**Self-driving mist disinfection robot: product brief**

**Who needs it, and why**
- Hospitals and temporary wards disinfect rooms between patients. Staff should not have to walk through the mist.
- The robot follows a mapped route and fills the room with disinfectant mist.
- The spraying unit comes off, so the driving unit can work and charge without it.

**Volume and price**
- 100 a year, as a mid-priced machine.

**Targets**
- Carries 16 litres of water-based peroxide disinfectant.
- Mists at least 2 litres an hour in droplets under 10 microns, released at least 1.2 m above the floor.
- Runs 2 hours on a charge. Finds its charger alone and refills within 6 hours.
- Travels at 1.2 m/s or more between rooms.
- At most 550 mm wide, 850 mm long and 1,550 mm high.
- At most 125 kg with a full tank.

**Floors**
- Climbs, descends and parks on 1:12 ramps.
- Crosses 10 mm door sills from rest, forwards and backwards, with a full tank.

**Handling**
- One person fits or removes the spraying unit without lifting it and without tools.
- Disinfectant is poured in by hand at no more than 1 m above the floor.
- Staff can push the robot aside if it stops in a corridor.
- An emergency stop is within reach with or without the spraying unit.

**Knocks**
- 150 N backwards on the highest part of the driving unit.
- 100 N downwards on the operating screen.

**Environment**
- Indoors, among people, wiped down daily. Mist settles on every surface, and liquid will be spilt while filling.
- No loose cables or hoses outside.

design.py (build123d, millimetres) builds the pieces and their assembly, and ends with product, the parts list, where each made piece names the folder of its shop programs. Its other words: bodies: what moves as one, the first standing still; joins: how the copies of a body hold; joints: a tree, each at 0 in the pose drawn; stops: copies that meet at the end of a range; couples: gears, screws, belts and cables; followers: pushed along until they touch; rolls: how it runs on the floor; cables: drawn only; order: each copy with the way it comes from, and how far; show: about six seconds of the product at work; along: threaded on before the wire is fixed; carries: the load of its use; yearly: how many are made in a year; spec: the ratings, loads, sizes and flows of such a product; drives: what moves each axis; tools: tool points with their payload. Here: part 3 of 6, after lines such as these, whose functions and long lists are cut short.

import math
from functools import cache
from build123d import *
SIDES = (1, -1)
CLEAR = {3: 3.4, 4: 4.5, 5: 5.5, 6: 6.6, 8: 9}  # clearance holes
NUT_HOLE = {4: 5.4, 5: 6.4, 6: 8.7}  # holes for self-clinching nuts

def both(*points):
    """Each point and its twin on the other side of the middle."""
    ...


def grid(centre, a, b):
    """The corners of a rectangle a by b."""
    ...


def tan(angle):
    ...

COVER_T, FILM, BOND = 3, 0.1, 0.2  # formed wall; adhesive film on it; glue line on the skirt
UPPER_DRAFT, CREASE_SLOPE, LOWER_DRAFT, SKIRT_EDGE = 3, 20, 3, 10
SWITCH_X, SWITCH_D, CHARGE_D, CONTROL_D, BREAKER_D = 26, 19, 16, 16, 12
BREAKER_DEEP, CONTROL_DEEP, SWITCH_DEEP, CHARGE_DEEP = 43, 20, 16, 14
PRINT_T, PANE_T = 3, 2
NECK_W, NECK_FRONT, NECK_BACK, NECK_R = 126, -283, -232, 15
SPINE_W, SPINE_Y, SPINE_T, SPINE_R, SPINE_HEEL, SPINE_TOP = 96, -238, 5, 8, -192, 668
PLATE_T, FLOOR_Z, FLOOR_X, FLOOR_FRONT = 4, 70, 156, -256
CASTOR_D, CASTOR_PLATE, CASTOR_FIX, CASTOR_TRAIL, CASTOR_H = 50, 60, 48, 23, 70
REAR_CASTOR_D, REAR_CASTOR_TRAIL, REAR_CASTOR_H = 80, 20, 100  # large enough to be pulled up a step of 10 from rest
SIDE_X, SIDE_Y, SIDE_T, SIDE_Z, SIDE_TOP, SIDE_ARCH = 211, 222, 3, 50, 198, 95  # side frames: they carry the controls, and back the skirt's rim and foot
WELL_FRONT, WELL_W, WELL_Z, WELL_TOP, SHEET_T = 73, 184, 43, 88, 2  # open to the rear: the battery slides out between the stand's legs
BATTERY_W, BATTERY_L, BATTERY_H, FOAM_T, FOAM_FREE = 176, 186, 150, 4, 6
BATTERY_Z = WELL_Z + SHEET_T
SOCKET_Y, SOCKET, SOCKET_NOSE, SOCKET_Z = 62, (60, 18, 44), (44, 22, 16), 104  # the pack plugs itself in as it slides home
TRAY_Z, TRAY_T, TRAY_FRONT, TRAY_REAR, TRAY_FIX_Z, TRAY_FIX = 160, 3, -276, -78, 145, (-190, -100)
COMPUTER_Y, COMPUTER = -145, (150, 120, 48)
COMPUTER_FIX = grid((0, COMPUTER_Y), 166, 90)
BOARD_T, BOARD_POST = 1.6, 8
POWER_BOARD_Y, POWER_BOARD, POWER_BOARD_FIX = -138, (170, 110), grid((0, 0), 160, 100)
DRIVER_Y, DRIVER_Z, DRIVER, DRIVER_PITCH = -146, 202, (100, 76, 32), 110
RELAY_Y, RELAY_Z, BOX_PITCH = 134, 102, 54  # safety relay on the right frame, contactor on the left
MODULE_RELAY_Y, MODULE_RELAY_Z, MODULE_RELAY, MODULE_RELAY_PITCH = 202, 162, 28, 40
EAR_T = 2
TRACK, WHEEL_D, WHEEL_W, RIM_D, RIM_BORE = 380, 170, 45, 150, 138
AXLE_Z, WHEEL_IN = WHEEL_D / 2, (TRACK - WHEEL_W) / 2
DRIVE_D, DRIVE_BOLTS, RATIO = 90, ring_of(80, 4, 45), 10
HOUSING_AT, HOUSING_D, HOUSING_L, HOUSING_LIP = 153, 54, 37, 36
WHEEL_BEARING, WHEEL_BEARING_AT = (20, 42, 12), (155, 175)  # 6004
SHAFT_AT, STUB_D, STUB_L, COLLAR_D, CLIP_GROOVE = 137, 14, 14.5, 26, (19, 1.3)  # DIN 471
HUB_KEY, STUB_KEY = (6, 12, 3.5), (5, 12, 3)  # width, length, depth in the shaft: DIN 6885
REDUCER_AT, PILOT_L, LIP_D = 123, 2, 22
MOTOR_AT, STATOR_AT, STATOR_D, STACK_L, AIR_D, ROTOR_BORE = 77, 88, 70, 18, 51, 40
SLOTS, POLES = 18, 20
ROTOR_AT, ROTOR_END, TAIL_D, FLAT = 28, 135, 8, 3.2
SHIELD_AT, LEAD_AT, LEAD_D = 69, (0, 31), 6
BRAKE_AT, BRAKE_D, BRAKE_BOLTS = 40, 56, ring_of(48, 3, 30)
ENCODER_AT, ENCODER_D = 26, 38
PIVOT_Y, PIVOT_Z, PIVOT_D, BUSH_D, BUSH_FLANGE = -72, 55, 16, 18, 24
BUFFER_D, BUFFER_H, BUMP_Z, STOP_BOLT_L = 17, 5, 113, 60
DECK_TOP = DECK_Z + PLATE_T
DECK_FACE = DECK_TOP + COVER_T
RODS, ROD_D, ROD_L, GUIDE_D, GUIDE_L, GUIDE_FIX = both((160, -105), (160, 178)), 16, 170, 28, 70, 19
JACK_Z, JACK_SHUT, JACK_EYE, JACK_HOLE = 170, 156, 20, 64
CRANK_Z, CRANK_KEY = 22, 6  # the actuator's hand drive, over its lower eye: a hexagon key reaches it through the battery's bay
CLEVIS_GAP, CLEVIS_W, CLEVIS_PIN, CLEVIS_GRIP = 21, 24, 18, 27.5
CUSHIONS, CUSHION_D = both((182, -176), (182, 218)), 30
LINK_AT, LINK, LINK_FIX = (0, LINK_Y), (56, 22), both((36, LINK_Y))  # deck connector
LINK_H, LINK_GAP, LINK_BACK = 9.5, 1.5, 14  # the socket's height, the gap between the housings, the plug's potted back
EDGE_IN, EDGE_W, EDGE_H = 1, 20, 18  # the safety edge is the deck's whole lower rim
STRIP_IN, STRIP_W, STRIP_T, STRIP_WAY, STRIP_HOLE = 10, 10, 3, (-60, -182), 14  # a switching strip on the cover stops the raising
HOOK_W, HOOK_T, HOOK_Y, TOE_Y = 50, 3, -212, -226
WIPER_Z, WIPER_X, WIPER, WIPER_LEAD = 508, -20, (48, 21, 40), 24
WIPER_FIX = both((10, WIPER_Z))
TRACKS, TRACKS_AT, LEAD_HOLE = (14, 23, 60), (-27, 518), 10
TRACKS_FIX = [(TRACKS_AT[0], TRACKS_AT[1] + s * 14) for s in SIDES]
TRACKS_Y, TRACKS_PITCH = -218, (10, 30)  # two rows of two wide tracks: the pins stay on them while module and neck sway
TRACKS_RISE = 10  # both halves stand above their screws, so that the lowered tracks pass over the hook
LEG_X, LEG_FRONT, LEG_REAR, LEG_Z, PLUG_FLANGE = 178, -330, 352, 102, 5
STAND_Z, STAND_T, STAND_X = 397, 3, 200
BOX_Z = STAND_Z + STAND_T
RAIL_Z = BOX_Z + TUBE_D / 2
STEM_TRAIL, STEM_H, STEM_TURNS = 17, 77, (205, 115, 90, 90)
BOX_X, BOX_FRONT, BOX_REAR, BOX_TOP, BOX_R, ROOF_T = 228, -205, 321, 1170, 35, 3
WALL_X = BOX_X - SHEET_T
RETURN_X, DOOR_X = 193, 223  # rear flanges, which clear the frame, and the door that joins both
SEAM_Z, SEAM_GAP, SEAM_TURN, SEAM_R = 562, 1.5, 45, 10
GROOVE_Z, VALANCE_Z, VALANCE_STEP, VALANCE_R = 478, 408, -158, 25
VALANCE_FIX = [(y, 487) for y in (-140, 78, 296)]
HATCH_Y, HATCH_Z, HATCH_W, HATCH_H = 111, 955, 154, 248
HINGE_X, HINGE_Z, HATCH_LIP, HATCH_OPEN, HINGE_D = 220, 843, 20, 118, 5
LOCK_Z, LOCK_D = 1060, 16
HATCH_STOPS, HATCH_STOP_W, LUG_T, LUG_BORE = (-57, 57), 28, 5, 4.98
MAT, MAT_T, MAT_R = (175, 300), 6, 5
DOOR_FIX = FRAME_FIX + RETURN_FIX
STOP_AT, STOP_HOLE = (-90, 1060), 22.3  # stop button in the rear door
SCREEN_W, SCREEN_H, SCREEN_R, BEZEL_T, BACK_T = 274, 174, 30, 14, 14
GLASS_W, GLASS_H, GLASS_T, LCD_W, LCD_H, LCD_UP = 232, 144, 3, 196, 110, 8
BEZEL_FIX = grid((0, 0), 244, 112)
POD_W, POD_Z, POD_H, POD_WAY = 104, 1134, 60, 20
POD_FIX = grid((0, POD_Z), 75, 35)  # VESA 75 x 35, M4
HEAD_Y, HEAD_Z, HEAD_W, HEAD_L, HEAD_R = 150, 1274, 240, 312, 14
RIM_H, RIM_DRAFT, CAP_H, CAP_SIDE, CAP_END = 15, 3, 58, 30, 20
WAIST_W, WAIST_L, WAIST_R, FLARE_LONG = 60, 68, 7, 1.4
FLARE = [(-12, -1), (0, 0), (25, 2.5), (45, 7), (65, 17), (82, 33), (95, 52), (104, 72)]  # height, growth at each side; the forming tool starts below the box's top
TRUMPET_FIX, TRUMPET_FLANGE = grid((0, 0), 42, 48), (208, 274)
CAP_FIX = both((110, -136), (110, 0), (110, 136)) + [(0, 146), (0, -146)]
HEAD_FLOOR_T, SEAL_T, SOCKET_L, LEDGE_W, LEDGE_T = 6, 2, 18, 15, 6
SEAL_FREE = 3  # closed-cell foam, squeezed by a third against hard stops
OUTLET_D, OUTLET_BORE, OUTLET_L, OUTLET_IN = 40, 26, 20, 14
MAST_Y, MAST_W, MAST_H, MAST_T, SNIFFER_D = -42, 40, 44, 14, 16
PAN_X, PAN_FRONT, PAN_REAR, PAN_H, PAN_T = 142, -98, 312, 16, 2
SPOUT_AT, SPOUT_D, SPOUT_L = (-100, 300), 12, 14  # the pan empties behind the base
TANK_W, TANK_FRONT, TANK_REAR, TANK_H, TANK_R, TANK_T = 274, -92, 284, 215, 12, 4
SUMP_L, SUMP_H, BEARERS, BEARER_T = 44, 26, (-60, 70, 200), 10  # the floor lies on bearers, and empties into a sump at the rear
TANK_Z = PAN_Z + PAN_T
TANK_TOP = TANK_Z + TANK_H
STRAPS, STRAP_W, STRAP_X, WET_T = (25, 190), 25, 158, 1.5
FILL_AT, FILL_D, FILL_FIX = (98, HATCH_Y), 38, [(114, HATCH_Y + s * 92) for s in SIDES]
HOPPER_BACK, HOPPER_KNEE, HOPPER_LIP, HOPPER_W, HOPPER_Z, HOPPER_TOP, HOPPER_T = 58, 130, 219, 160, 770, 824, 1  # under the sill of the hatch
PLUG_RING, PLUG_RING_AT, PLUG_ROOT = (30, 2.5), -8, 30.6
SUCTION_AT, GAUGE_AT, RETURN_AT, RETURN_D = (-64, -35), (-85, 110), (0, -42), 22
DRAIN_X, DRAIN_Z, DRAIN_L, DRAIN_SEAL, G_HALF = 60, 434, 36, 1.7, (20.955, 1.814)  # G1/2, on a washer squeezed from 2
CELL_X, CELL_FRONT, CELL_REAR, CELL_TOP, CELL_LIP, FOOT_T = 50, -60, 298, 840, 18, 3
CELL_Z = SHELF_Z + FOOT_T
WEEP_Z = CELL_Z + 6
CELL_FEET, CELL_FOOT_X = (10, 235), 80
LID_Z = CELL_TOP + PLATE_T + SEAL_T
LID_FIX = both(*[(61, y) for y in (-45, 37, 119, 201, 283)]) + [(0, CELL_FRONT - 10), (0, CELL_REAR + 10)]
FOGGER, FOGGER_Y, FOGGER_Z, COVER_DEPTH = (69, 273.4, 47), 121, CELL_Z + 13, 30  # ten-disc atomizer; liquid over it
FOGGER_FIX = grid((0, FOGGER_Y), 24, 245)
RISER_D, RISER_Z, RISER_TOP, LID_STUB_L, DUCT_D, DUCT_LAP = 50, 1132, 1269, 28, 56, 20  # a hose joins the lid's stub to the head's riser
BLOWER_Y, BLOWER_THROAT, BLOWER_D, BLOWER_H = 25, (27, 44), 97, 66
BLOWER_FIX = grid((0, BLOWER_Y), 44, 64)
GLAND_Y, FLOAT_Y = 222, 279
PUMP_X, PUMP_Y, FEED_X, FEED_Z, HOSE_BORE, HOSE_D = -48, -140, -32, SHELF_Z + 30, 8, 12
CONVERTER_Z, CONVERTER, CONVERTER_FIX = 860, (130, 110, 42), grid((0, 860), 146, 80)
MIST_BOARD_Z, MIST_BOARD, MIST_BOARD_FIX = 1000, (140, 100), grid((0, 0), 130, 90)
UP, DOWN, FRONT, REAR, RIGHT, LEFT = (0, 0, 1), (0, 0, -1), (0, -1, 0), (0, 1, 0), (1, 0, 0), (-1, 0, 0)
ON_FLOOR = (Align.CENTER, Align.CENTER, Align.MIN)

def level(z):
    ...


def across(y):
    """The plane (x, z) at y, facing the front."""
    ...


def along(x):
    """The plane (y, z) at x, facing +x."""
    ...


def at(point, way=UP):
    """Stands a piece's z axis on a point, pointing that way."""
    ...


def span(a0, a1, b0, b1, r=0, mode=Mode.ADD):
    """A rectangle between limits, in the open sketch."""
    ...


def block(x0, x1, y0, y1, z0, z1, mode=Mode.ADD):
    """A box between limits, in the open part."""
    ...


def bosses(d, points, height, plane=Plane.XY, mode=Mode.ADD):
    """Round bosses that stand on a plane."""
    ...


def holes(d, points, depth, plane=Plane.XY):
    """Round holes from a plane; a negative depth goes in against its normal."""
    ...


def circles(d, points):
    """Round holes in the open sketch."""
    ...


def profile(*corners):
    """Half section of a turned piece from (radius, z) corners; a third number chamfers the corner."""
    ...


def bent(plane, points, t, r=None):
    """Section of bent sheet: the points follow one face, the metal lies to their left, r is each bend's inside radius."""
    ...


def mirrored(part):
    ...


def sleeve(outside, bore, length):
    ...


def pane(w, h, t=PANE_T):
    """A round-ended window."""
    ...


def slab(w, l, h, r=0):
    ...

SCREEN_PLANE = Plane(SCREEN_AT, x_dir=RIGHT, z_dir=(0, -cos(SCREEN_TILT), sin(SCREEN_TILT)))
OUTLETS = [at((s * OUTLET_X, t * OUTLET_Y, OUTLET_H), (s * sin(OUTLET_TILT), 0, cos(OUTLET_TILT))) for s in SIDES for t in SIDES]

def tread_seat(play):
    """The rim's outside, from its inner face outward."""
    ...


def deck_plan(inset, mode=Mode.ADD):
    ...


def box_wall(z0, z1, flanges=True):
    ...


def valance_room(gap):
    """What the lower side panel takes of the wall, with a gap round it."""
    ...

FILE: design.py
@cache
def make_right_valance():
    with BuildPart() as panel:
        add(box_wall(BOX_Z, SEAM_Z, flanges=False))
        add(valance_room(0), mode=Mode.INTERSECT)
        with BuildSketch(along(0)):
            span(BOX_FRONT - VALANCE_R, BOX_REAR, VALANCE_Z, SEAM_Z, VALANCE_R)
            span(BOX_FRONT, VALANCE_STEP, BOX_Z, SEAM_Z)
            for y0, y1 in ((VALANCE_STEP, VALANCE_FIX[1][0] - 3), (VALANCE_FIX[1][0] + 3, VALANCE_FIX[2][0] + 8)):  # the line along its middle
                with Locations(((y0 + y1) / 2, GROOVE_Z)):
                    SlotOverall(y1 - y0, 2, mode=Mode.SUBTRACT)
            circles(CLEAR[4], VALANCE_FIX)
        extrude(amount=BOX_X, mode=Mode.INTERSECT)
    return panel.part


@cache
def make_left_valance():
    return mirrored(make_right_valance())


@cache
def make_valance_strip():
    with BuildPart() as strip:
        with BuildSketch(Plane.YZ):
            span(VALANCE_STEP, BOX_REAR - 10, GROOVE_Z - 6, SEAM_Z + 18, 5)
            for (y0, z), (y1, _) in zip(VALANCE_FIX, VALANCE_FIX[1:]):
                span(y0 + 15, y1 - 15, z + 14, SEAM_Z - 14, 10, Mode.SUBTRACT)
            circles(NUT_HOLE[4], VALANCE_FIX)
        extrude(amount=TRAY_T)
    return strip.part


@cache
def make_door():
    with BuildPart() as door:
        with BuildSketch(Plane.XZ) as plate:
            span(-DOOR_X, DOOR_X, VALANCE_Z, BOX_TOP)
            fillet(plate.vertices().group_by(Axis.Y)[0], VALANCE_R)
            fillet(plate.vertices().group_by(Axis.Y)[-1], 4)
            for s in SIDES:
                span(s * LEG_X - 14, s * LEG_X + 14, STAND_Z - 20, RAIL_Z + 10, 12, Mode.SUBTRACT)
            span(DRAIN_X - 22, DRAIN_X + 22, STAND_Z - 20, DRAIN_Z + 28, 12, Mode.SUBTRACT)
            circles(CLEAR[4], DOOR_FIX)
            circles(STOP_HOLE, [STOP_AT])
        extrude(amount=-SHEET_T)
    return door.part


HATCH_SIDES = [HATCH_Y + s * HATCH_W / 2 for s in SIDES]


@cache
def make_hatch():
    with BuildPart() as hatch:
        (rear, front), lip = HATCH_SIDES, BOX_X - HATCH_LIP
        extrude(bent(level(HATCH_Z - HATCH_H / 2), [(lip, front), (BOX_X, front), (BOX_X, rear), (lip, rear)], SHEET_T), HATCH_H, dir=UP)
        with BuildSketch(across(rear)):  # the lips fall away at the top, to swing clear
            Polygon((lip, HATCH_Z + HATCH_H / 2 - 6), (BOX_X - 6, HATCH_Z + HATCH_H / 2), (lip, HATCH_Z + HATCH_H / 2), align=None)
        extrude(amount=HATCH_W, dir=FRONT, mode=Mode.SUBTRACT)
        holes(HINGE_D + 0.3, [(HINGE_X, HINGE_Z)], HATCH_W, across(rear))
        holes(LOCK_D + 0.2, [(HATCH_Y, LOCK_Z)], SHEET_T, along(WALL_X))
    return hatch.part


@cache
def make_hinge_lug():
    with BuildPart() as lug:
        with BuildSketch():
            span(-10, WALL_X - HINGE_X, -18, 36, 1)
            circles(LUG_BORE, [(0, 0)])
        extrude(amount=LUG_T)
    return lug.part


@cache
def make_hatch_stop():
    return slab(HATCH_STOP_W, HATCH_STOP_W, TRAY_T, 3)


@cache
def make_filter_mat():
    return slab(*MAT, MAT_T, MAT_R)


# ======================================================================== Screen


@cache
def make_bezel():
    with BuildPart() as bezel:
        with BuildSketch():
            RectangleRounded(SCREEN_W, SCREEN_H, SCREEN_R)
        extrude(amount=-BEZEL_T)
        fillet(bezel.edges().group_by(Axis.Z)[-1], 8)
        with BuildPart(mode=Mode.SUBTRACT) as room:
            with BuildSketch(level(-GLASS_T - 2)):
                RectangleRounded(SCREEN_W - 2 * PRINT_T, SCREEN_H - 2 * PRINT_T, SCREEN_R - PRINT_T)
            extrude(amount=-BEZEL_T)
            fillet(room.edges().group_by(Axis.Z)[-1], 3)
        with BuildSketch():
            RectangleRounded(GLASS_W + 1.2, GLASS_H + 1.2, 8)
        extrude(amount=-GLASS_T, mode=Mode.SUBTRACT)
        with BuildSketch():
            RectangleRounded(GLASS_W - 10, GLASS_H - 10, 4)
        extrude(amount=-BEZEL_T, mode=Mode.SUBTRACT)
        bosses(8, BEZEL_FIX, BEZEL_T - GLASS_T - 1, level(-BEZEL_T))
        holes(2.3, BEZEL_FIX, BEZEL_T - GLASS_T - 1, level(-BEZEL_T))
    return bezel.part


POD_PLANE = Plane(SCREEN_PLANE.location.inverse() * Plane((0, BOX_FRONT, POD_Z), x_dir=RIGHT, z_dir=FRONT).location)
POD_HOLES = [(x, z - POD_Z) for x, z in POD_FIX]


@cache
def make_screen_back():
    with BuildPart() as back:
        rim, floor = -BEZEL_T, -BEZEL_T - BACK_T
        with BuildSketch(POD_PLANE):  # the pod that seats on the box
            RectangleRounded(POD_W, POD_H, 10)
        extrude(amount=80)
        split(bisect_by=level(floor + 1), keep=Keep.BOTTOM)
        with BuildPart() as shell:
            with BuildSketch(level(rim)):
                RectangleRounded(SCREEN_W - 2, SCREEN_H - 2, SCREEN_R - 1)
            extrude(amount=-BACK_T)
            fillet(shell.edges().group_by(Axis.Z)[0], BACK_T - 2)
        with BuildPart(mode=Mode.SUBTRACT) as room:
            with BuildSketch(level(rim)):
                RectangleRounded(SCREEN_W - 2 - 2 * PRINT_T, SCREEN_H - 2 - 2 * PRINT_T, SCREEN_R - 1 - PRINT_T)
            extrude(amount=PRINT_T - BACK_T)
            fillet(room.edges().group_by(Axis.Z)[0], BACK_T - 2 - PRINT_T)
        with BuildSketch(POD_PLANE.offset(9)):
            RectangleRounded(POD_W - 2 * PRINT_T, POD_H - 2 * PRINT_T, 10 - PRINT_T)
        extrude(amount=80, mode=Mode.SUBTRACT)
        holes(5, POD_HOLES, 9, POD_PLANE)  # heat-set inserts
        holes(POD_WAY + 8, [(0, 0)], 9, POD_PLANE)
        bosses(11, BEZEL_FIX, 2 - BACK_T, level(rim))
        holes(7, BEZEL_FIX, -BACK_T, level(rim - 4))
        holes(3.2, BEZEL_FIX, -4, level(rim))
    return back.part


# ======================================================================== Mist head


@cache
def trumpet_body(wall):
    with BuildPart() as body:
        for k, (z, growth) in enumerate(FLARE):
            (z0, g0), (z1, g1) = FLARE[max(k - 1, 0)], FLARE[min(k + 1, len(FLARE) - 1)]
            slope = (g1 - g0) / (z1 - z0)
            wide = WAIST_W + 2 * growth - 2 * wall * math.hypot(1, slope)
            long = WAIST_L + 2 * FLARE_LONG * growth - 2 * wall * math.hypot(1, FLARE_LONG * slope)
            with BuildSketch(level(z)):
                RectangleRounded(wide, long, WAIST_R - wall)
        loft()
    return body.part


@cache
def make_trumpet():
    with BuildPart() as trumpet:
        add(trumpet_body(0))
        with Locations((0, 0, FLARE[-1][0] - COVER_T)):
            add(slab(*TRUMPET_FLANGE, COVER_T))
        add(trumpet_body(COVER_T), mode=Mode.SUBTRACT)
        split(bisect_by=level(0.1))  # play for the trim cut
    return trumpet.part


POST_D, POST_SPIGOT, POST_PILOT, POST_TOP_Z, POST_RING, POST_RING_AT = 18, 13, 10, CAP_H - COVER_T, (10, 2), -1
DISH_R, DISH_Z, HUB_R, FALL_R = 66, 2.5, 38, 172


def rim_plan(z, less, mode=Mode.ADD):
    """The inside of the cap's rim at that height, less so much all round."""
    inset = COVER_T + z * tan(RIM_DRAFT) + less
    RectangleRounded(HEAD_W - 2 * inset, HEAD_L - 2 * inset, max(HEAD_R - COVER_T - less, 3), mode=mode)


@cache
def make_head_floor():
    """All of it inside the seal falls to the riser, so that condensate runs back."""
    with BuildPart() as floor:
        with BuildSketch():
            rim_plan(HEAD_FLOOR_T, 0.4)
        extrude(amount=HEAD_FLOOR_T)
        with BuildPart(mode=Mode.SUBTRACT):
            with BuildSketch():
                rim_plan(HEAD_FLOOR_T + SEAL_T + LEDGE_T, LEDGE_W)
            extrude(amount=HEAD_FLOOR_T)
            revolve(profile((0, DISH_Z), (DISH_R, DISH_Z), (FALL_R, HEAD_FLOOR_T), (0, HEAD_FLOOR_T)), mode=Mode.INTERSECT)
        r, stop = RISER_D / 2, RISER_TOP - HEAD_Z
        revolve(profile((0, 0), (DISH_R, 0), (HUB_R, -5), (HUB_R, -SOCKET_L), (0, -SOCKET_L)))
        way = [(0, DISH_Z), (DISH_R, DISH_Z), (r - WET_T, -2), (r - WET_T, stop), (r + 0.3, stop), (r + 0.3, 1 - SOCKET_L), (r + 1.3, -SOCKET_L), (0, -SOCKET_L)]
        revolve(profile(*way), mode=Mode.SUBTRACT)
        bosses(POST_D + 4, [(0, MAST_Y)], HEAD_FLOOR_T + 10, level(-10))
        with Locations((0, MAST_Y)):
            seat = POST_SPIGOT / 2 + 0.1
            add(revolve(profile((0, -SOCKET_L), (3, -SOCKET_L), (3, -7), (seat, -7), (seat, HEAD_FLOOR_T - 2), (seat + 1, HEAD_FLOOR_T), (0, HEAD_FLOOR_T)), mode=Mode.PRIVATE), mode=Mode.SUBTRACT)
        holes(5, TRUMPET_FIX, 13, level(-SOCKET_L))  # heat-set inserts
        bosses(6, CAP_FIX, HEAD_FLOOR_T + SEAL_T)  # hard stops for the seal
        holes(3.2, CAP_FIX, HEAD_FLOOR_T + SEAL_T)
    return floor.part


POST_GROOVE = (POST_RING_AT - 1.35, POST_RING_AT + 1.35)


@cache
def make_cable_post():
    """A dry way through the mist for the sensor's cable: bonded into the cap, it slides in the floor on an O-ring."""
    with BuildPart() as post:
        r, spigot, root, shoulder = POST_D / 2, POST_SPIGOT / 2 - 0.1, POST_RING[0] / 2, HEAD_FLOOR_T + 3
        groove = [(spigot, POST_GROOVE[0]), (root, POST_GROOVE[0]), (root, POST_GROOVE[1]), (spigot, POST_GROOVE[1])]
        pilot = [(POST_PILOT / 2 - 0.05, POST_TOP_Z), (POST_PILOT / 2 - 0.05, CAP_H - 0.3, 0.3), (3, CAP_H - 0.3)]
        revolve(profile((3, -4.5), (spigot, -4.5, 0.5), *groove, (spigot, shoulder), (r, shoulder), (r, POST_TOP_Z), *pilot))
    return post.part


def head_frame(less, hole, t):
    with BuildPart() as ring:
        with BuildSketch():
            rim_plan(HEAD_FLOOR_T + SEAL_T + LEDGE_T, less)
            rim_plan(HEAD_FLOOR_T + SEAL_T + LEDGE_T, LEDGE_W, Mode.SUBTRACT)
            circles(hole, CAP_FIX)
        extrude(amount=t)
    return ring.part


@cache
def make_head_seal():
    return head_frame(0, 6.5, SEAL_FREE)


@cache
def make_head_ledge():
    return head_frame(0.06, 2.3, LEDGE_T)


@cache
def cap_body(wall):
    with BuildPart() as body:
        lean = RIM_H * tan(RIM_DRAFT)
        for z, side, end in ((0, 0, 0), (RIM_H - wall / 4, lean, lean), (CAP_H - wall, CAP_SIDE - wall / 2, CAP_END - wall / 3)):
            with BuildSketch(level(z)):
                RectangleRounded(HEAD_W - 2 * (side + wall), HEAD_L - 2 * (end + wall), HEAD_R - wall)
        loft(ruled=True)
        fillet(body.edges().group_by(Axis.Z)[-1], 10 - wall)
    return body.part


@cache
def make_head_cap():
    with BuildPart() as cap:
        add(cap_body(0))
        add(cap_body(COVER_T), mode=Mode.SUBTRACT)
        for place in OUTLETS:
            holes(OUTLET_D + 0.2, [(0, 0)], -OUTLET_IN - OUTLET_L, Plane(place).offset(OUTLET_L))
        holes(POST_PILOT, [(0, MAST_Y)], -COVER_T, level(CAP_H))
    return cap.part


@cache
def make_outlet():
    with BuildPart() as outlet:
        bore, rim = OUTLET_BORE / 2, OUTLET_D / 2
        revolve(profile((bore, -OUTLET_IN, 0.5), (rim, -OUTLET_IN, 1), (rim, OUTLET_L, 1), (rim - 3, OUTLET_L), (bore, OUTLET_L - 14)))
    return outlet.part


SNIFFER_Z = 15

@cache
def make_sensor_fork():
    with BuildPart() as fork:
        with BuildSketch(across(MAST_T / 2)):
            span(-MAST_W / 2, MAST_W / 2, 0, MAST_H, 2)
            span(-10, 10, MAST_H - 12, MAST_H + 5, 2, Mode.SUBTRACT)
            circles(SNIFFER_D + 0.3, [(0, SNIFFER_Z)])
        extrude(amount=MAST_T)
        holes(6, [(0, 0)], SNIFFER_Z)
    return fork.part


# ======================================================================== Mist system


@cache
def pan_body(wall):
    with BuildPart() as body:
        with BuildSketch(level(wall)):
            span(wall - PAN_X, PAN_X - wall, PAN_FRONT + wall, PAN_REAR - wall, 12 - wall)
        extrude(amount=PAN_H - wall, taper=-LOWER_DRAFT)
        fillet(body.edges().group_by(Axis.Z)[0], 5 - wall)
    return body.part


@cache
def make_drip_pan():
    with BuildPart() as pan:
        add(pan_body(0))
        add(pan_body(PAN_T), mode=Mode.SUBTRACT)
        holes(SPOUT_D + 0.1, [SPOUT_AT], PAN_T)
    return pan.part


@cache
def make_pan_spout():
    return sleeve(SPOUT_D, SPOUT_D - 2 * PAN_T, SPOUT_L)


@cache
def make_tank_bearer():
    return slab(TANK_W - 2 * TANK_R, SUMP_H, BEARER_T, 2)


@cache
def tank_body(wall):
    with BuildPart() as body:
        front, step, rear, floor, top = TANK_FRONT + wall, TANK_REAR - SUMP_L + wall, TANK_REAR - wall, SUMP_H + wall, TANK_H - wall
        with BuildSketch(Plane.YZ):
            with BuildLine():
                radii = [TANK_R + wall] + [TANK_R - wall] * 5
                FilletPolyline((0, floor), (step, floor), (step, wall), (rear, wall), (rear, top), (front, top), (front, floor), (-1, floor), radius=radii)
                Line((-1, floor), (0, floor))
            make_face()
        extrude(amount=TANK_W / 2 - wall, both=True)
        fillet(body.edges().group_by(Axis.X)[0] + body.edges().group_by(Axis.X)[-1], TANK_R - 2 - wall)
    return body.part


TANK_PORTS = [(FILL_AT, FILL_D + 8), (RETURN_AT, RETURN_D + 8), (SUCTION_AT, RETURN_D + 8), (GAUGE_AT, RETURN_D + 8)]
DRAIN_BORE, DRAIN_SPIGOT = 26, 3


@cache
def make_tank():
    with BuildPart() as tank:
        add(tank_body(0))
        add(tank_body(TANK_T), mode=Mode.SUBTRACT)
        for point, d in TANK_PORTS:
            holes(d, [point], -TANK_T, level(TANK_H))
        holes(DRAIN_BORE, [(DRAIN_X, DRAIN_Z - TANK_Z)], TANK_T, across(TANK_REAR))
    return tank.part


@cache
def make_drain_boss():
    with BuildPart() as boss:
        bore, spigot = G_HALF[0] / 2, DRAIN_BORE / 2 - 0.1
        revolve(profile((bore, -DRAIN_SPIGOT), (spigot, -DRAIN_SPIGOT), (spigot, 0), (16, 0), (16, DRAIN_L, 1), (bore, DRAIN_L)))  # G1/2
    return boss.part


@cache
def make_tank_strap():
    with BuildPart() as strap:
        x, toe, top = PAN_X + WET_T + 2, STRAP_X + 8, TANK_TOP - BOX_Z + FOAM_T + WET_T
        path = [(toe, WET_T), (x, WET_T), (x, top), (-x, top), (-x, WET_T), (-toe, WET_T)]
        extrude(bent(across(STRAP_W / 2), path, WET_T, [WET_T, TANK_R, TANK_R, WET_T]), STRAP_W, dir=FRONT)
        holes(CLEAR[5], both((STRAP_X, 0)), WET_T)
    return strap.part


@cache
def make_strap_pad():
    return slab(TANK_W - 2 * TANK_R - 10, STRAP_W - 2, FOAM_FREE, 3)


FILL_Z, FILL_MOUTH = TANK_TOP - 20, HOPPER_Z + HOPPER_T
HOPPER = [(HOPPER_BACK, HOPPER_TOP), (HOPPER_BACK, HOPPER_Z), (HOPPER_KNEE, HOPPER_Z), (HOPPER_LIP, HOPPER_TOP)]
CAP_GRIP = (5, 27, 35)  # the knob's waist and top, over the mouth


@cache
def make_fill_pipe():
    with BuildPart() as pipe:
        r = FILL_D / 2
        revolve(profile((r - WET_T, FILL_Z), (r, FILL_Z), (r, FILL_MOUTH), (r - WET_T, FILL_MOUTH, 1)))  # the chamfer leads the cap's ring in
    return pipe.part


@cache
def make_fill_foot():
    with BuildPart() as foot:
        with BuildSketch():
            (x, rear), (_, front) = FILL_FIX
            span(x - 10, x + 10, front - 8, rear + 8, 4)
            with Locations(FILL_AT):
                Circle(FILL_D / 2 + 9)
            circles(FILL_D + 0.2, [FILL_AT])
            circles(CLEAR[4], FILL_FIX)
        extrude(amount=FOOT_T)
    return foot.part


@cache
def make_hopper_trough():
    with BuildPart() as trough:
        extrude(bent(across(HATCH_Y + HOPPER_W / 2), HOPPER, HOPPER_T), HOPPER_W, dir=FRONT)
        holes(FILL_D + 0.2, [FILL_AT], HOPPER_T, level(HOPPER_Z))
    return trough.part


@cache
def make_hopper_side():
    with BuildPart() as side:
        with BuildSketch(Plane.XZ) as plate:
            Polygon(*HOPPER, align=None)
            fillet(plate.vertices().group_by(Axis.Y)[0], 2 * HOPPER_T)
        extrude(amount=HOPPER_T)
    return side.part


@cache
def make_filler_cap():
    """Shut tight: the tank breathes through the overflow pipe and the head."""
    with BuildPart() as cap:
        plug, root, (low, high, top) = FILL_D / 2 - WET_T - 0.2, PLUG_ROOT / 2, CAP_GRIP
        groove = [(plug, PLUG_RING_AT - 1.7), (root, PLUG_RING_AT - 1.7), (root, PLUG_RING_AT + 1.7), (plug, PLUG_RING_AT + 1.7)]
        knob = [(23, 0), (23, low), (12, low), (12, high), (23, high), (23, top, 1.5), (0, top)]  # two fingers hook under it
        revolve(profile((0, -15), (plug, -15, 1.5), *groove, (plug, 0), *knob))
    return cap.part


def cell_plan(lip, r, mode=Mode.ADD):
    span(-CELL_X - lip, CELL_X + lip, CELL_FRONT + WET_T - lip, CELL_REAR - WET_T + lip, r, mode)


@cache
def make_chamber_trough():
    with BuildPart() as trough:
        extrude(bent(along(-CELL_X), [(CELL_FRONT, CELL_TOP), (CELL_FRONT, CELL_Z), (CELL_REAR, CELL_Z), (CELL_REAR, CELL_TOP)], WET_T), 2 * CELL_X, dir=RIGHT)
        holes(RETURN_D + 0.2, [RETURN_AT], WET_T, level(CELL_Z))
        holes(HOSE_BORE + 0.2, [(FEED_X, FEED_Z)], -WET_T, across(CELL_FRONT))
    return trough.part


@cache
def make_chamber_side():
    with BuildPart() as side:
        with BuildSketch(Plane.YZ) as plate:
            span(CELL_FRONT, CELL_REAR, CELL_Z, CELL_TOP)
            fillet(plate.vertices().group_by(Axis.Y)[0], 2 * WET_T)
        extrude(amount=WET_T)
    return side.part


def cell_frame(hole, t):
    with BuildPart() as ring:
        with BuildSketch():
            cell_plan(CELL_LIP, 8)
            cell_plan(0, 2, Mode.SUBTRACT)
            circles(hole, LID_FIX)
        extrude(amount=t)
    return ring.part


@cache
def make_chamber_flange():
    return cell_frame(4, PLATE_T)


@cache
def make_chamber_seal():
    return cell_frame(8, SEAL_FREE)


@cache
def make_chamber_foot():
    with BuildPart() as foot:
        add(slab(2 * CELL_FOOT_X + 18, 24, FOOT_T, 4))
        holes(CLEAR[5], both((CELL_FOOT_X, 0)), FOOT_T)  # wide, to set the overflow pipe over its grommet
    return foot.part


OVERFLOW = (TANK_TOP - 20, FOGGER_Z + FOGGER[2] + COVER_DEPTH)


@cache
def make_overflow_pipe():
    with BuildPart() as pipe:
        add(sleeve(RETURN_D, RETURN_D - 2 * WET_T, OVERFLOW[1] - OVERFLOW[0]))
        holes(2, [(0, WEEP_Z - OVERFLOW[0])], -RETURN_D, across(0))  # empties the chamber once the pump stops
    return pipe.part


NIPPLE_L, BARB_AT = 20, 15.5


@cache
def make_feed_nipple():
    with BuildPart() as nipple:
        r = HOSE_BORE / 2
        barb = [(r + 0.1, BARB_AT), (r + 0.6, BARB_AT), (r + 0.6, BARB_AT + 1), (r - 0.3, NIPPLE_L)]
        revolve(profile((2.75, -3), (r, -3), (r, 0), (7, 0), (7, 4), (r + 0.1, 4), *barb, (2.75, NIPPLE_L)))
    return nipple.part


@cache
def make_chamber_lid():
    with BuildPart() as lid:
        with BuildSketch():
            cell_plan(CELL_LIP, 8)
            with Locations((0, BLOWER_Y)):
                RectangleRounded(*BLOWER_THROAT, 2, mode=Mode.SUBTRACT)
            circles(RISER_D - 2 * WET_T, [(0, HEAD_Y)])
            circles(12.2, [(0, GLAND_Y)])
            circles(8.2, [(0, FLOAT_Y)])
            circles(CLEAR[4], LID_FIX)
            circles(4, BLOWER_FIX)
        extrude(amount=PLATE_T)
    return lid.part


@cache
def make_lid_stub():
    return sleeve(RISER_D, RISER_D - 2 * WET_T, LID_STUB_L)


@cache
def make_riser():
    return sleeve(RISER_D, RISER_D - 2 * WET_T, RISER_TOP - RISER_Z)


@cache
def make_baffle():
    with BuildPart() as baffle:
        y, low = HEAD_Y - 45, LID_Z - 30
        extrude(bent(along(6 - CELL_X), [(y, LID_Z), (y, low), (HEAD_Y + 45, low)], SHEET_T), 2 * CELL_X - 12, dir=RIGHT)
    return baffle.part


@cache
def make_atomizer_hanger():
    with BuildPart() as hanger:
        y, low = -FOGGER[1] / 2 - 2 * SHEET_T, FOGGER_Z - SHEET_T
        extrude(bent(along(-22), [(y, LID_Z), (y, low), (y + 28, low)], SHEET_T), 44, dir=RIGHT)
        holes(CLEAR[4], [(x, b - FOGGER_Y) for x, b in FOGGER_FIX[2:]], SHEET_T, level(low))
    return hanger.part


# ======================================================================== Circuit boards


def board(size, fixings):
    with BuildPart() as plate:
        add(slab(*size, BOARD_T, 3))
        holes(3.2, fixings, BOARD_T)
    return plate.part


@cache
def make_power_board():
    return board(POWER_BOARD, POWER_BOARD_FIX)


@cache
def make_mist_board():
    return board(MIST_BOARD, MIST_BOARD_FIX)


# ======================================================================== Standard parts


def hexagon(flats, z, height, mode=Mode.ADD):
    with BuildSketch(level(z)) as section:
        RegularPolygon(flats / 2, 6, major_radius=False)
    extrude(section.sketch, height, mode=mode)


@cache
def make_cap_screw(d, length):
    """ISO 4762."""
    head, key = {3: (5.5, 2.5), 4: (7, 3), 5: (8.5, 4), 6: (10, 5), 8: (13, 6)}[d]
    with BuildPart() as screw:
        revolve(profile((0, -length), (d / 2, -length, d / 10), (d / 2, 0), (head / 2, 0), (head / 2, d, d / 10), (0, d)))
        hexagon(key, d, -0.55 * d, Mode.SUBTRACT)
    return screw.part


@cache
def make_button_screw(d, length):
    """ISO 7380."""
    head, key = {3: (5.7, 2), 4: (7.6, 2.5), 5: (9.5, 3), 6: (10.5, 4), 8: (14, 5)}[d]
    with BuildPart() as screw:
        crown = [(head / 2, 0), (head / 2, 0.1 * d), (0.42 * head, 0.35 * d), (0.68 * key, 0.55 * d), (0, 0.55 * d)]
        revolve(profile((0, -length), (d / 2, -length, d / 10), (d / 2, 0), *crown))
        hexagon(key, 0.55 * d, -0.35 * d, Mode.SUBTRACT)
    return screw.part


@cache
def make_tapping_screw(length):
    """2.9, pan head."""
    with BuildPart() as screw:
        revolve(profile((0, -length), (0.3, -length), (1.45, 2.3 - length), (1.45, 0), (2.75, 0), (2.75, 2.4, 1), (0, 2.4)))
        for a, b in ((1.4, 0.3), (0.3, 1.4)):
            block(-a, a, -b, b, 1.2, 2.4, Mode.SUBTRACT)
    return screw.part


@cache
def make_flange_bolt():
    """DIN 6921, M8."""
    with BuildPart() as bolt:
        revolve(profile((0, -STOP_BOLT_L), (4, -STOP_BOLT_L, 0.8), (4, 0), (9, 0), (9, 1.2), (6.4, 2.3), (0, 2.3)))
        hexagon(13, 0, 8.1)
    return bolt.part


@cache
def make_nut(d, flats, height, collar=0):
    with BuildPart() as nut:
        hexagon(flats, 0, height)
        if collar:
            bosses(flats - 1, [(0, 0)], collar, level(height))
        Hole(d / 2)
    return nut.part


@cache
def make_ring(outside, bore, length):
    """Washers, spacers, clinch standoffs, bearing rings, buffers and hose clips."""
    return sleeve(outside, bore, length)


@cache
def make_clinch_nut(d):
    body, height = {4: (7.9, 2), 5: (8.7, 2), 6: (11, 4)}[d]
    with BuildPart() as nut:
        revolve(profile((d / 2, -0.9), (NUT_HOLE[d] / 2, -0.9), (NUT_HOLE[d] / 2, 0), (body / 2, 0), (body / 2, height), (d / 2, height)))
    return nut.part


@cache
def make_insert(d, length):
    with BuildPart() as insert:
        bosses(d + 1, [(0, 0)], -length)
        holes(d, [(0, 0)], -length)
    return insert.part


@cache
def make_standoff(d, flats, length, stud):
    with BuildPart() as post:
        hexagon(flats, 0, length)
        bosses(d, [(0, 0)], -stud)
        holes(d, [(0, 0)], -min(length - 2, 12), level(length))
    return post.part


@cache
def make_clip(outside, groove, t, mouth):
    """E-clip."""
    with BuildPart() as clip:
        add(sleeve(outside, groove, t))
        block(0, outside, -mouth / 2, mouth / 2, 0, t, Mode.SUBTRACT)
    return clip.part


EXTERNAL_CIRCLIP_T = 1.2  # ring thickness
EXTERNAL_CIRCLIP_LUG = 4  # height of the lugs, across the ring
EXTERNAL_CIRCLIP_B = 2.6  # ring's width opposite the gap
EXTERNAL_CIRCLIP_HOLE = 2  # plier holes
EXTERNAL_CIRCLIP_WIDE = 4  # width of a lug, along the ring
EXTERNAL_CIRCLIP_GROOVE = CLIP_GROOVE[0]
EXTERNAL_CIRCLIP_GAP = 3.6  # gap between the lugs, fitted


@cache
def make_external_circlip_ring():
    inner = EXTERNAL_CIRCLIP_GROOVE / 2  # it sits on the groove's floor
    aside = EXTERNAL_CIRCLIP_GAP / 2 + EXTERNAL_CIRCLIP_WIDE / 2  # from the middle to a plier hole
    with BuildPart() as ring:
        with BuildSketch() as flat:
            with Locations((0, 0.2 * EXTERNAL_CIRCLIP_B)):
                Circle(inner + 0.8 * EXTERNAL_CIRCLIP_B)  # off centre: the ring thins towards its lugs
            with Locations((-aside, -0.6 * inner), (aside, -0.6 * inner)):
                Rectangle(EXTERNAL_CIRCLIP_WIDE, inner + EXTERNAL_CIRCLIP_LUG, align=(Align.CENTER, Align.MAX))
            Circle(inner + EXTERNAL_CIRCLIP_LUG, mode=Mode.INTERSECT)
            Circle(inner, mode=Mode.SUBTRACT)
            Rectangle(EXTERNAL_CIRCLIP_GAP, inner + 2 * EXTERNAL_CIRCLIP_LUG, align=(Align.CENTER, Align.MAX), mode=Mode.SUBTRACT)
            fillet(flat.vertices(), 0.15 * EXTERNAL_CIRCLIP_B)
            down = math.sqrt((inner + EXTERNAL_CIRCLIP_LUG - EXTERNAL_CIRCLIP_HOLE) ** 2 - aside**2)
            with Locations((-aside, -down), (aside, -down)):
                Circle(EXTERNAL_CIRCLIP_HOLE / 2, mode=Mode.SUBTRACT)  # for the pliers
        extrude(amount=EXTERNAL_CIRCLIP_T)
    return ring.part


@cache
def make_key(width, length):
    return pane(length, width, width)


@cache
def make_clevis_pin():
    """6 x 32, grooved for a DIN 6799 clip."""
    with BuildPart() as pin:
        groove = [(3, -CLEVIS_GRIP - 0.8), (2.5, -CLEVIS_GRIP - 0.8), (2.5, -CLEVIS_GRIP), (3, -CLEVIS_GRIP)]
        revolve(profile((0, -32), (3, -32, 0.8), *groove, (3, 0), (5, 0), (5, 2, 0.5), (0, 2)))
    return pin.part


@cache
def make_dowel():
    """ISO 2338, 5 x 12."""
    with BuildPart() as pin:
        revolve(profile((0, 0), (HINGE_D / 2, 0, 0.5), (HINGE_D / 2, 12, 0.5), (0, 12)))
    return pin.part


@cache
def make_o_ring(bore, cord):
    with BuildPart() as ring:
        Torus((bore + cord) / 2, cord / 2)
    return ring.part


@cache
def make_pivot_bush():
    with BuildPart() as bush:
        bore, seat = PIVOT_D / 2 + 0.02, BUSH_D / 2 + 0.03
        revolve(profile((bore, -11), (seat, -11, 0.3), (seat, 0), (BUSH_FLANGE / 2, 0), (BUSH_FLANGE / 2, 1), (bore, 1)))
    return bush.part


@cache
def make_grommet(hole, pipe, wall):
    with BuildPart() as grommet:
        bore, r = pipe / 2 - 0.45, hole / 2
        revolve(profile((bore, -wall - 4), (r - 1, -wall - 4), (r + 1.2, -wall), (r, -wall), (r, 0), (r + 3, 0), (r + 3, 3, 1), (bore, 3, 1)))
    return grommet.part


@cache
def make_lead_bush():
    with BuildPart() as bush:
        bore, r = LEAD_HOLE / 2 - 1, LEAD_HOLE / 2 + 0.02
        revolve(profile((bore, -SPINE_T), (r, -SPINE_T, 0.4), (r, 0), (bore + 3, 0), (bore + 3, 1), (bore, 1, 0.4)))
    return bush.part


@cache
def make_panel_unit(thread, deep, head, high, bore=0):
    """Button, socket, gland or lock barrel that a nut holds in one panel hole."""
    with BuildPart() as unit:
        revolve(profile((bore / 2, -deep), (thread / 2, -deep, 0.5), (thread / 2, 0), (head / 2, 0), (head / 2, high, 1), (bore / 2, high)))
    return unit.part


# ======================================================================== Bought units


def castor_head(race):
    """Upper ball race and riveted king pin."""
    revolve(profile((0, -1), (race / 2 - 3, -1), (race / 2 - 1, -5.8), (4, -5.8), (4, -12.2), (6, -12.2), (4, -14), (0, -14)))


def castor_fork(height, trail, race, hub, d=CASTOR_D):
    axle = d / 2 - height
    with BuildPart() as fork:
        y = hub / 2 + SHEET_T
        extrude(bent(along(-race), [(y, -height), (y, -10), (-y, -10), (-y, -height)], SHEET_T), 3 * race, dir=RIGHT)
        with BuildSketch(Plane.XZ):
            Polygon((-race / 2, -10), (-race / 2, -16), (trail - 6, axle - 5), (trail + 8, axle), (race / 2, -10), align=None)
            with Locations((trail, axle)):
                Circle(8)
        extrude(amount=hub, both=True, mode=Mode.INTERSECT)
        bosses(race, [(0, 0)], 4.5, level(-10.5))
        holes(8.3, [(0, 0)], -14)
        bosses(6, [(trail, axle)], 2 * y, across(y))
        for s in SIDES:
            bosses(10, [(trail, axle)], -3 * s, across(s * y))
    return fork.part


def castor_wheel(height, trail, width, hub, d=CASTOR_D):
    with BuildPart() as wheel:
        r, half = d / 2, width / 2
        side = [(3.1, hub / 2 - 0.2), (7, hub / 2 - 0.2), (7, half - 4), (r - 8, half - 4), (r - 7, half), (r, half, 3)]
        with BuildPart(mode=Mode.PRIVATE) as blank:
            revolve(profile(*side, *[(a, -b, *c) for a, b, *c in side[::-1]]))
        with Locations(at((trail, 0, r - height), REAR)):
            add(blank.part)
    return wheel.part


@cache
def make_castor_plate():
    with BuildPart() as plate:
        with BuildSketch():
            RectangleRounded(CASTOR_PLATE, CASTOR_PLATE, 5)
            circles(6.2, grid((0, 0), CASTOR_FIX, CASTOR_FIX))
        extrude(amount=-SHEET_T)
        castor_head(40)
    return plate.part


@cache
def make_castor_fork():
    return castor_fork(CASTOR_H, CASTOR_TRAIL, 40, 25)


@cache
def make_castor_wheel():
    return castor_wheel(CASTOR_H, CASTOR_TRAIL, 20, 25)


@cache
def make_rear_castor_fork():
    return castor_fork(REAR_CASTOR_H, REAR_CASTOR_TRAIL, 40, 26, REAR_CASTOR_D)


@cache
def make_rear_castor_wheel():
    return castor_wheel(REAR_CASTOR_H, REAR_CASTOR_TRAIL, 22, 26, REAR_CASTOR_D)


@cache
def make_stand_castor_head():
    with BuildPart() as head:
        bosses(10, [(0, 0)], 15)
        hexagon(19, 0, -2)
        castor_head(34)
    return head.part


@cache
def make_stand_castor_fork():
    return castor_fork(STEM_H, STEM_TRAIL, 34, 22)


@cache
def make_stand_castor_wheel():
    return castor_wheel(STEM_H, STEM_TRAIL, 18, 22)


@cache
def make_tyre():
    """Cast on the rim, over a film of bonding primer."""
    with BuildPart() as tyre:
        film, out = FILM / 2, WHEEL_IN + WHEEL_W
        revolve(profile((RIM_D / 2 + film, WHEEL_IN), *tread_seat(film), (RIM_D / 2 + film, out), (WHEEL_D / 2, out), (WHEEL_D / 2, WHEEL_IN)))
        fillet([e for e in tyre.edges().filter_by(GeomType.CIRCLE) if e.radius > RIM_D / 2 + 1], 6)
    return tyre.part


def d_bore(z0, z1):
    """The bore that takes the rotor shaft's flatted end."""
    with BuildSketch(level(z0)) as section:
        Circle(TAIL_D / 2)
        span(FLAT + 0.02, TAIL_D, -TAIL_D, TAIL_D, mode=Mode.SUBTRACT)
    extrude(section.sketch, z1 - z0, mode=Mode.SUBTRACT)


SUN_D, CARRIER_D = 16, 32


@cache
def make_reducer_case():
    with BuildPart() as case:
        sun, carrier, face = SUN_D / 2 + 0.2, CARRIER_D / 2 + 0.1, WHEEL_BEARING_AT[0]
        inboard = [(sun, REDUCER_AT - PILOT_L), (LIP_D / 2 - 0.02, REDUCER_AT - PILOT_L, 0.5), (LIP_D / 2 - 0.02, REDUCER_AT), (DRIVE_D / 2, REDUCER_AT, 0.5)]
        pilot = WHEEL_BEARING[1] / 2 - 0.02
        outboard = [(DRIVE_D / 2, HOUSING_AT, 0.5), (pilot, HOUSING_AT), (pilot, face, 0.5), (HOUSING_LIP / 2, face), (HOUSING_LIP / 2, HOUSING_AT - 2)]
        revolve(profile(*inboard, *outboard, (carrier, HOUSING_AT - 2), (carrier, SHAFT_AT - 0.7), (sun, SHAFT_AT - 0.7)))
        holes(CLEAR[5], DRIVE_BOLTS, HOUSING_AT - REDUCER_AT, level(REDUCER_AT))
    return case.part


@cache
def make_reducer_carrier():
    with BuildPart() as carrier:
        bosses(CARRIER_D, [(0, 0)], STUB_L - 0.2, level(SHAFT_AT - 0.5))
        holes(STUB_D, [(0, 0)], STUB_L, level(SHAFT_AT - 0.5))
        block(0, STUB_D / 2 + 2.3, -STUB_KEY[0] / 2, STUB_KEY[0] / 2, SHAFT_AT - 1, HOUSING_AT, Mode.SUBTRACT)
    return carrier.part


@cache
def make_reducer_sun():
    with BuildPart() as sun:
        bosses(SUN_D, [(0, 0)], SHAFT_AT - REDUCER_AT - 1.5, level(REDUCER_AT + 0.5))
        d_bore(REDUCER_AT, SHAFT_AT)
    return sun.part


@cache
def make_stator():
    with BuildPart() as stator:
        r, air, top = STATOR_D / 2, AIR_D / 2, STATOR_AT + STACK_L
        revolve(profile((air, STATOR_AT - 7.5), (r - 2, STATOR_AT - 7.5, 1), (r - 2, STATOR_AT), (r, STATOR_AT), (r, top), (r - 2, top), (r - 2, top + 5, 2), (air, top + 5)))
        with Locations((0, 0, STATOR_AT + STACK_L / 2)), PolarLocations(air, SLOTS, 10):
            Box(2.4, 1.2, STACK_L + 15, mode=Mode.SUBTRACT)  # slot mouths between the teeth
    return stator.part


@cache
def make_rotor():
    with BuildPart() as rotor:
        add(sleeve(AIR_D - 1.2, ROTOR_BORE, STACK_L))
        with PolarLocations(AIR_D / 2, POLES):
            Box(6, 0.5, STACK_L, align=ON_FLOOR, mode=Mode.SUBTRACT)  # gaps between the magnets
    return rotor.part


@cache
def make_brake_body():
    with BuildPart() as body:
        r = BRAKE_D / 2
        revolve(profile((5, BRAKE_AT), (r, BRAKE_AT, 1), (r, SHIELD_AT - 5.1), (7.5, SHIELD_AT - 5.1), (7.5, SHIELD_AT - 11), (5, SHIELD_AT - 11)))
        bosses(5.5, BRAKE_BOLTS, -6, level(SHIELD_AT))
        holes(3.2, BRAKE_BOLTS, SHIELD_AT - BRAKE_AT, level(BRAKE_AT))
    return body.part


@cache
def make_brake_disc():
    with BuildPart() as disc:
        bosses(41, [(0, 0)], -4.9, level(SHIELD_AT - 0.1))
        bosses(14, [(0, 0)], -10, level(SHIELD_AT - 0.1))
        d_bore(BRAKE_AT, SHIELD_AT)
    return disc.part


@cache
def make_encoder_case():
    with BuildPart() as case:
        bosses(ENCODER_D, [(0, 0)], BRAKE_AT - ENCODER_AT, level(ENCODER_AT))
        bosses(BRAKE_D - 1, [(0, 0)], -WET_T, level(BRAKE_AT))
        holes(CLEAR[3], BRAKE_BOLTS, -WET_T, level(BRAKE_AT))
        holes(30.4, [(0, 0)], BRAKE_AT - ENCODER_AT - 3.5, level(ENCODER_AT + 1.5))
        holes(10, [(0, 0)], -3, level(BRAKE_AT))
    return case.part


@cache
def make_encoder_ring():
    with BuildPart() as ring:
        bosses(30, [(0, 0)], 9, level(ROTOR_AT + 0.5))
        d_bore(ROTOR_AT, BRAKE_AT)
    return ring.part


@cache
def make_actuator_body():
    with BuildPart() as body:
        with BuildSketch(level(14)):
            with Locations((0, -19)):
                SlotCenterToCenter(38, 44, rotation=90)
        extrude(amount=30)
        fillet(body.edges().group_by(Axis.Z)[0] + body.edges().group_by(Axis.Z)[-1], 2.5)
        bosses(34, [(0, -38)], 58, level(44))  # motor
        bosses(33, [(0, 0)], 94, level(44))
        bosses(36, [(0, 0)], 14, level(124))  # wiper cap
        block(-JACK_EYE / 2, JACK_EYE / 2, -JACK_EYE / 2, JACK_EYE / 2, 0, 15)
        bosses(JACK_EYE, [(0, 0)], JACK_EYE, along(-JACK_EYE / 2))
        holes(6.2, [(0, 0)], JACK_EYE, along(-JACK_EYE / 2))
        holes(JACK_EYE + 0.3, [(0, 0)], JACK_SHUT, level(44))
        with BuildSketch(across(22)):
            with Locations((0, CRANK_Z)):
                RegularPolygon(CRANK_KEY / 2, 6, major_radius=False)
        extrude(amount=8, mode=Mode.SUBTRACT)
    return body.part


@cache
def make_actuator_rod():
    with BuildPart() as rod:
        revolve(profile((0, 44 - JACK_SHUT), (JACK_EYE / 2, 44 - JACK_SHUT), (JACK_EYE / 2, JACK_EYE / 2, 2), (0, JACK_EYE / 2)))
        holes(6.2, [(0, 0)], JACK_EYE, along(-JACK_EYE / 2))
    return rod.part


@cache
def make_guide_bush():
    with BuildPart() as bush:
        with BuildSketch():
            SlotOverall(2 * GUIDE_FIX + 12, 34, rotation=90)
            circles(CLEAR[4], [(0, s * GUIDE_FIX) for s in SIDES])
        extrude(amount=6)
        bosses(GUIDE_D, [(0, 0)], 6 - GUIDE_L)
        Hole(ROD_D / 2 + 0.05)
        chamfer(bush.edges().filter_by(GeomType.CIRCLE).filter_by(lambda edge: abs(edge.radius - ROD_D / 2) < 0.1), 1)
    return bush.part


@cache
def make_guide_rod():
    with BuildPart() as rod:
        revolve(profile((0, -ROD_L), (ROD_D / 2, -ROD_L, 2), (ROD_D / 2, 0, 0.5), (4, 0), (4, -22), (0, -22)))
    return rod.part


@cache
def make_cushion():
    with BuildPart() as cushion:
        revolve(profile((0, -12), (3, -12), (3, 0), (CUSHION_D / 2, 0), (CUSHION_D / 2, STAND_Z - DECK_FACE, 1.5), (0, STAND_Z - DECK_FACE)))
    return cushion.part


@cache
def make_safety_edge():
    with BuildPart() as edge:
        with BuildSketch():
            deck_plan(EDGE_IN)
            deck_plan(EDGE_IN + EDGE_W, Mode.SUBTRACT)
        extrude(amount=-EDGE_H)
        fillet(edge.edges().group_by(Axis.Z)[0], 3)
    return edge.part


@cache
def make_safety_strip():
    with BuildPart() as strip:
        with BuildSketch():
            deck_plan(STRIP_IN)
            deck_plan(STRIP_IN + STRIP_W, Mode.SUBTRACT)
        extrude(amount=STRIP_T)
    return strip.part


def eared_box(size, fixings, fins=0, screw=4):
    """A cased unit on a base plate with screw holes."""
    with BuildPart() as unit:
        add(slab(*size, 3))
        add(slab(2 * max(x for x, _ in fixings) + 10, size[1], EAR_T, 3))
        holes(CLEAR[screw], fixings, EAR_T)
        if fins:
            with Locations((0, 0, size[2])), GridLocations(size[0] / (fins + 1), 1, fins, 1):
                Box(size[0] / (fins + 1) / 2, size[1], 10, mode=Mode.SUBTRACT)
    return unit.part


@cache
def make_computer():
    return eared_box(COMPUTER, [(x, y - COMPUTER_Y) for x, y in COMPUTER_FIX], 11)


@cache
def make_servo_driver():
    return eared_box(DRIVER, both((DRIVER_PITCH / 2, 0)), 5, screw=3)


CONTACTOR_H, SAFETY_H = 52, 80


@cache
def make_contactor():
    return eared_box((42, 44, CONTACTOR_H), both((BOX_PITCH / 2, 0)))


@cache
def make_safety_relay():
    return eared_box((42, 44, SAFETY_H), both((BOX_PITCH / 2, 0)))


@cache
def make_module_relay():
    return eared_box((MODULE_RELAY,) * 3, both((MODULE_RELAY_PITCH / 2, 0)))


@cache
def make_breaker():
    """Push-pull: its button pops out when it trips, and is pulled to switch off."""
    with BuildPart() as breaker:
        block(-8, 8, -11, 11, -BREAKER_DEEP, -SIDE_T)
        revolve(profile((0, -SIDE_T), (BREAKER_D / 2, -SIDE_T), (BREAKER_D / 2, 6, 0.5), (3.5, 6), (3.5, 12), (5, 12), (5, 17, 1), (0, 17)))
    return breaker.part


@cache
def make_lift_switch():
    with BuildPart() as switch:
        add(make_panel_unit(CONTROL_D, CONTROL_DEEP, 20, 5))
        with Locations((0, 0, 5)):
            add(slab(5, 18, 12, 2))
    return switch.part


@cache
def make_converter():
    return eared_box(CONVERTER, [(x, z - CONVERTER_Z) for x, z in CONVERTER_FIX], 9)


@cache
def make_deck_socket():
    return eared_box((*LINK, LINK_H), [(x, 0) for x, _ in LINK_FIX], screw=3)


@cache
def make_module_plug():
    """Its flange seals the window in the stand plate from above; its face is flush below, and passes over the left locating pin."""
    with BuildPart() as plug:
        face = DECK_TOP + LINK_H + LINK_GAP - BOX_Z
        add(slab(2 * LINK_FIX[0][0] + 12, LINK[1] + 12, EAR_T, 3))
        with Locations((0, 0, face)):
            add(slab(*LINK, LINK_BACK - face, 3))
        holes(CLEAR[3], [(x, 0) for x, _ in LINK_FIX], EAR_T)
    return plug.part


@cache
def make_stop_wiper():
    """Four spring pins; left out, they bridge both stop channels."""
    with BuildPart() as wiper:
        (w, deep, h), (dy, dz), face, z = WIPER, TRACKS_PITCH, WIPER_X + 2, WIPER_Z + TRACKS_RISE
        block(face, face + w, NECK_BACK, NECK_BACK + deep, z - h / 2, z + h / 2)
        bosses(2, [(TRACKS_Y + s * dy / 2, z + t * dz / 2) for s in SIDES for t in SIDES], 2, along(WIPER_X))
        holes(CLEAR[4], WIPER_FIX, -deep, across(NECK_BACK))
        holes(8.5, WIPER_FIX, -deep, across(NECK_BACK + HOOK_T))
    return wiper.part


@cache
def make_stop_tracks():
    with BuildPart() as tracks:
        w, deep, h = TRACKS
        with Locations((0, TRACKS_RISE)):
            add(slab(w, h, deep, 1))
        holes(3, [(0, z - TRACKS_AT[1]) for _, z in TRACKS_FIX], 7)
    return tracks.part


LUG_PALM, LUG_REACH = 0.8, 22


@cache
def make_ring_terminal():
    with BuildPart() as lug:
        with BuildSketch():
            Circle(6)
            span(-2.5, 2.5, 0, LUG_REACH - 8)
            circles(6.4, [(0, 0)])
        extrude(amount=LUG_PALM)
        bosses(6, [(0, LUG_PALM / 2)], 10, across(LUG_REACH))
    return lug.part

@cache
def make_battery():
    """From its front face back."""
    with BuildPart() as battery:
        (w, h, deep), z = SOCKET_NOSE, SOCKET_Z - BATTERY_Z
        block(-BATTERY_W / 2, BATTERY_W / 2, 0, BATTERY_L, 0, BATTERY_H)
        fillet(battery.edges(), 3)
        block(-w / 2 - 0.5, w / 2 + 0.5, 0, deep, z - h / 2 - 0.5, z + h / 2 + 0.5, Mode.SUBTRACT)  # its half of the drawer connector
        block(-45, 45, BATTERY_L - 26, BATTERY_L, 74, 130, Mode.SUBTRACT)
        block(-45, 45, BATTERY_L - 8, BATTERY_L, 94, 110)  # sunken handle
    return battery.part
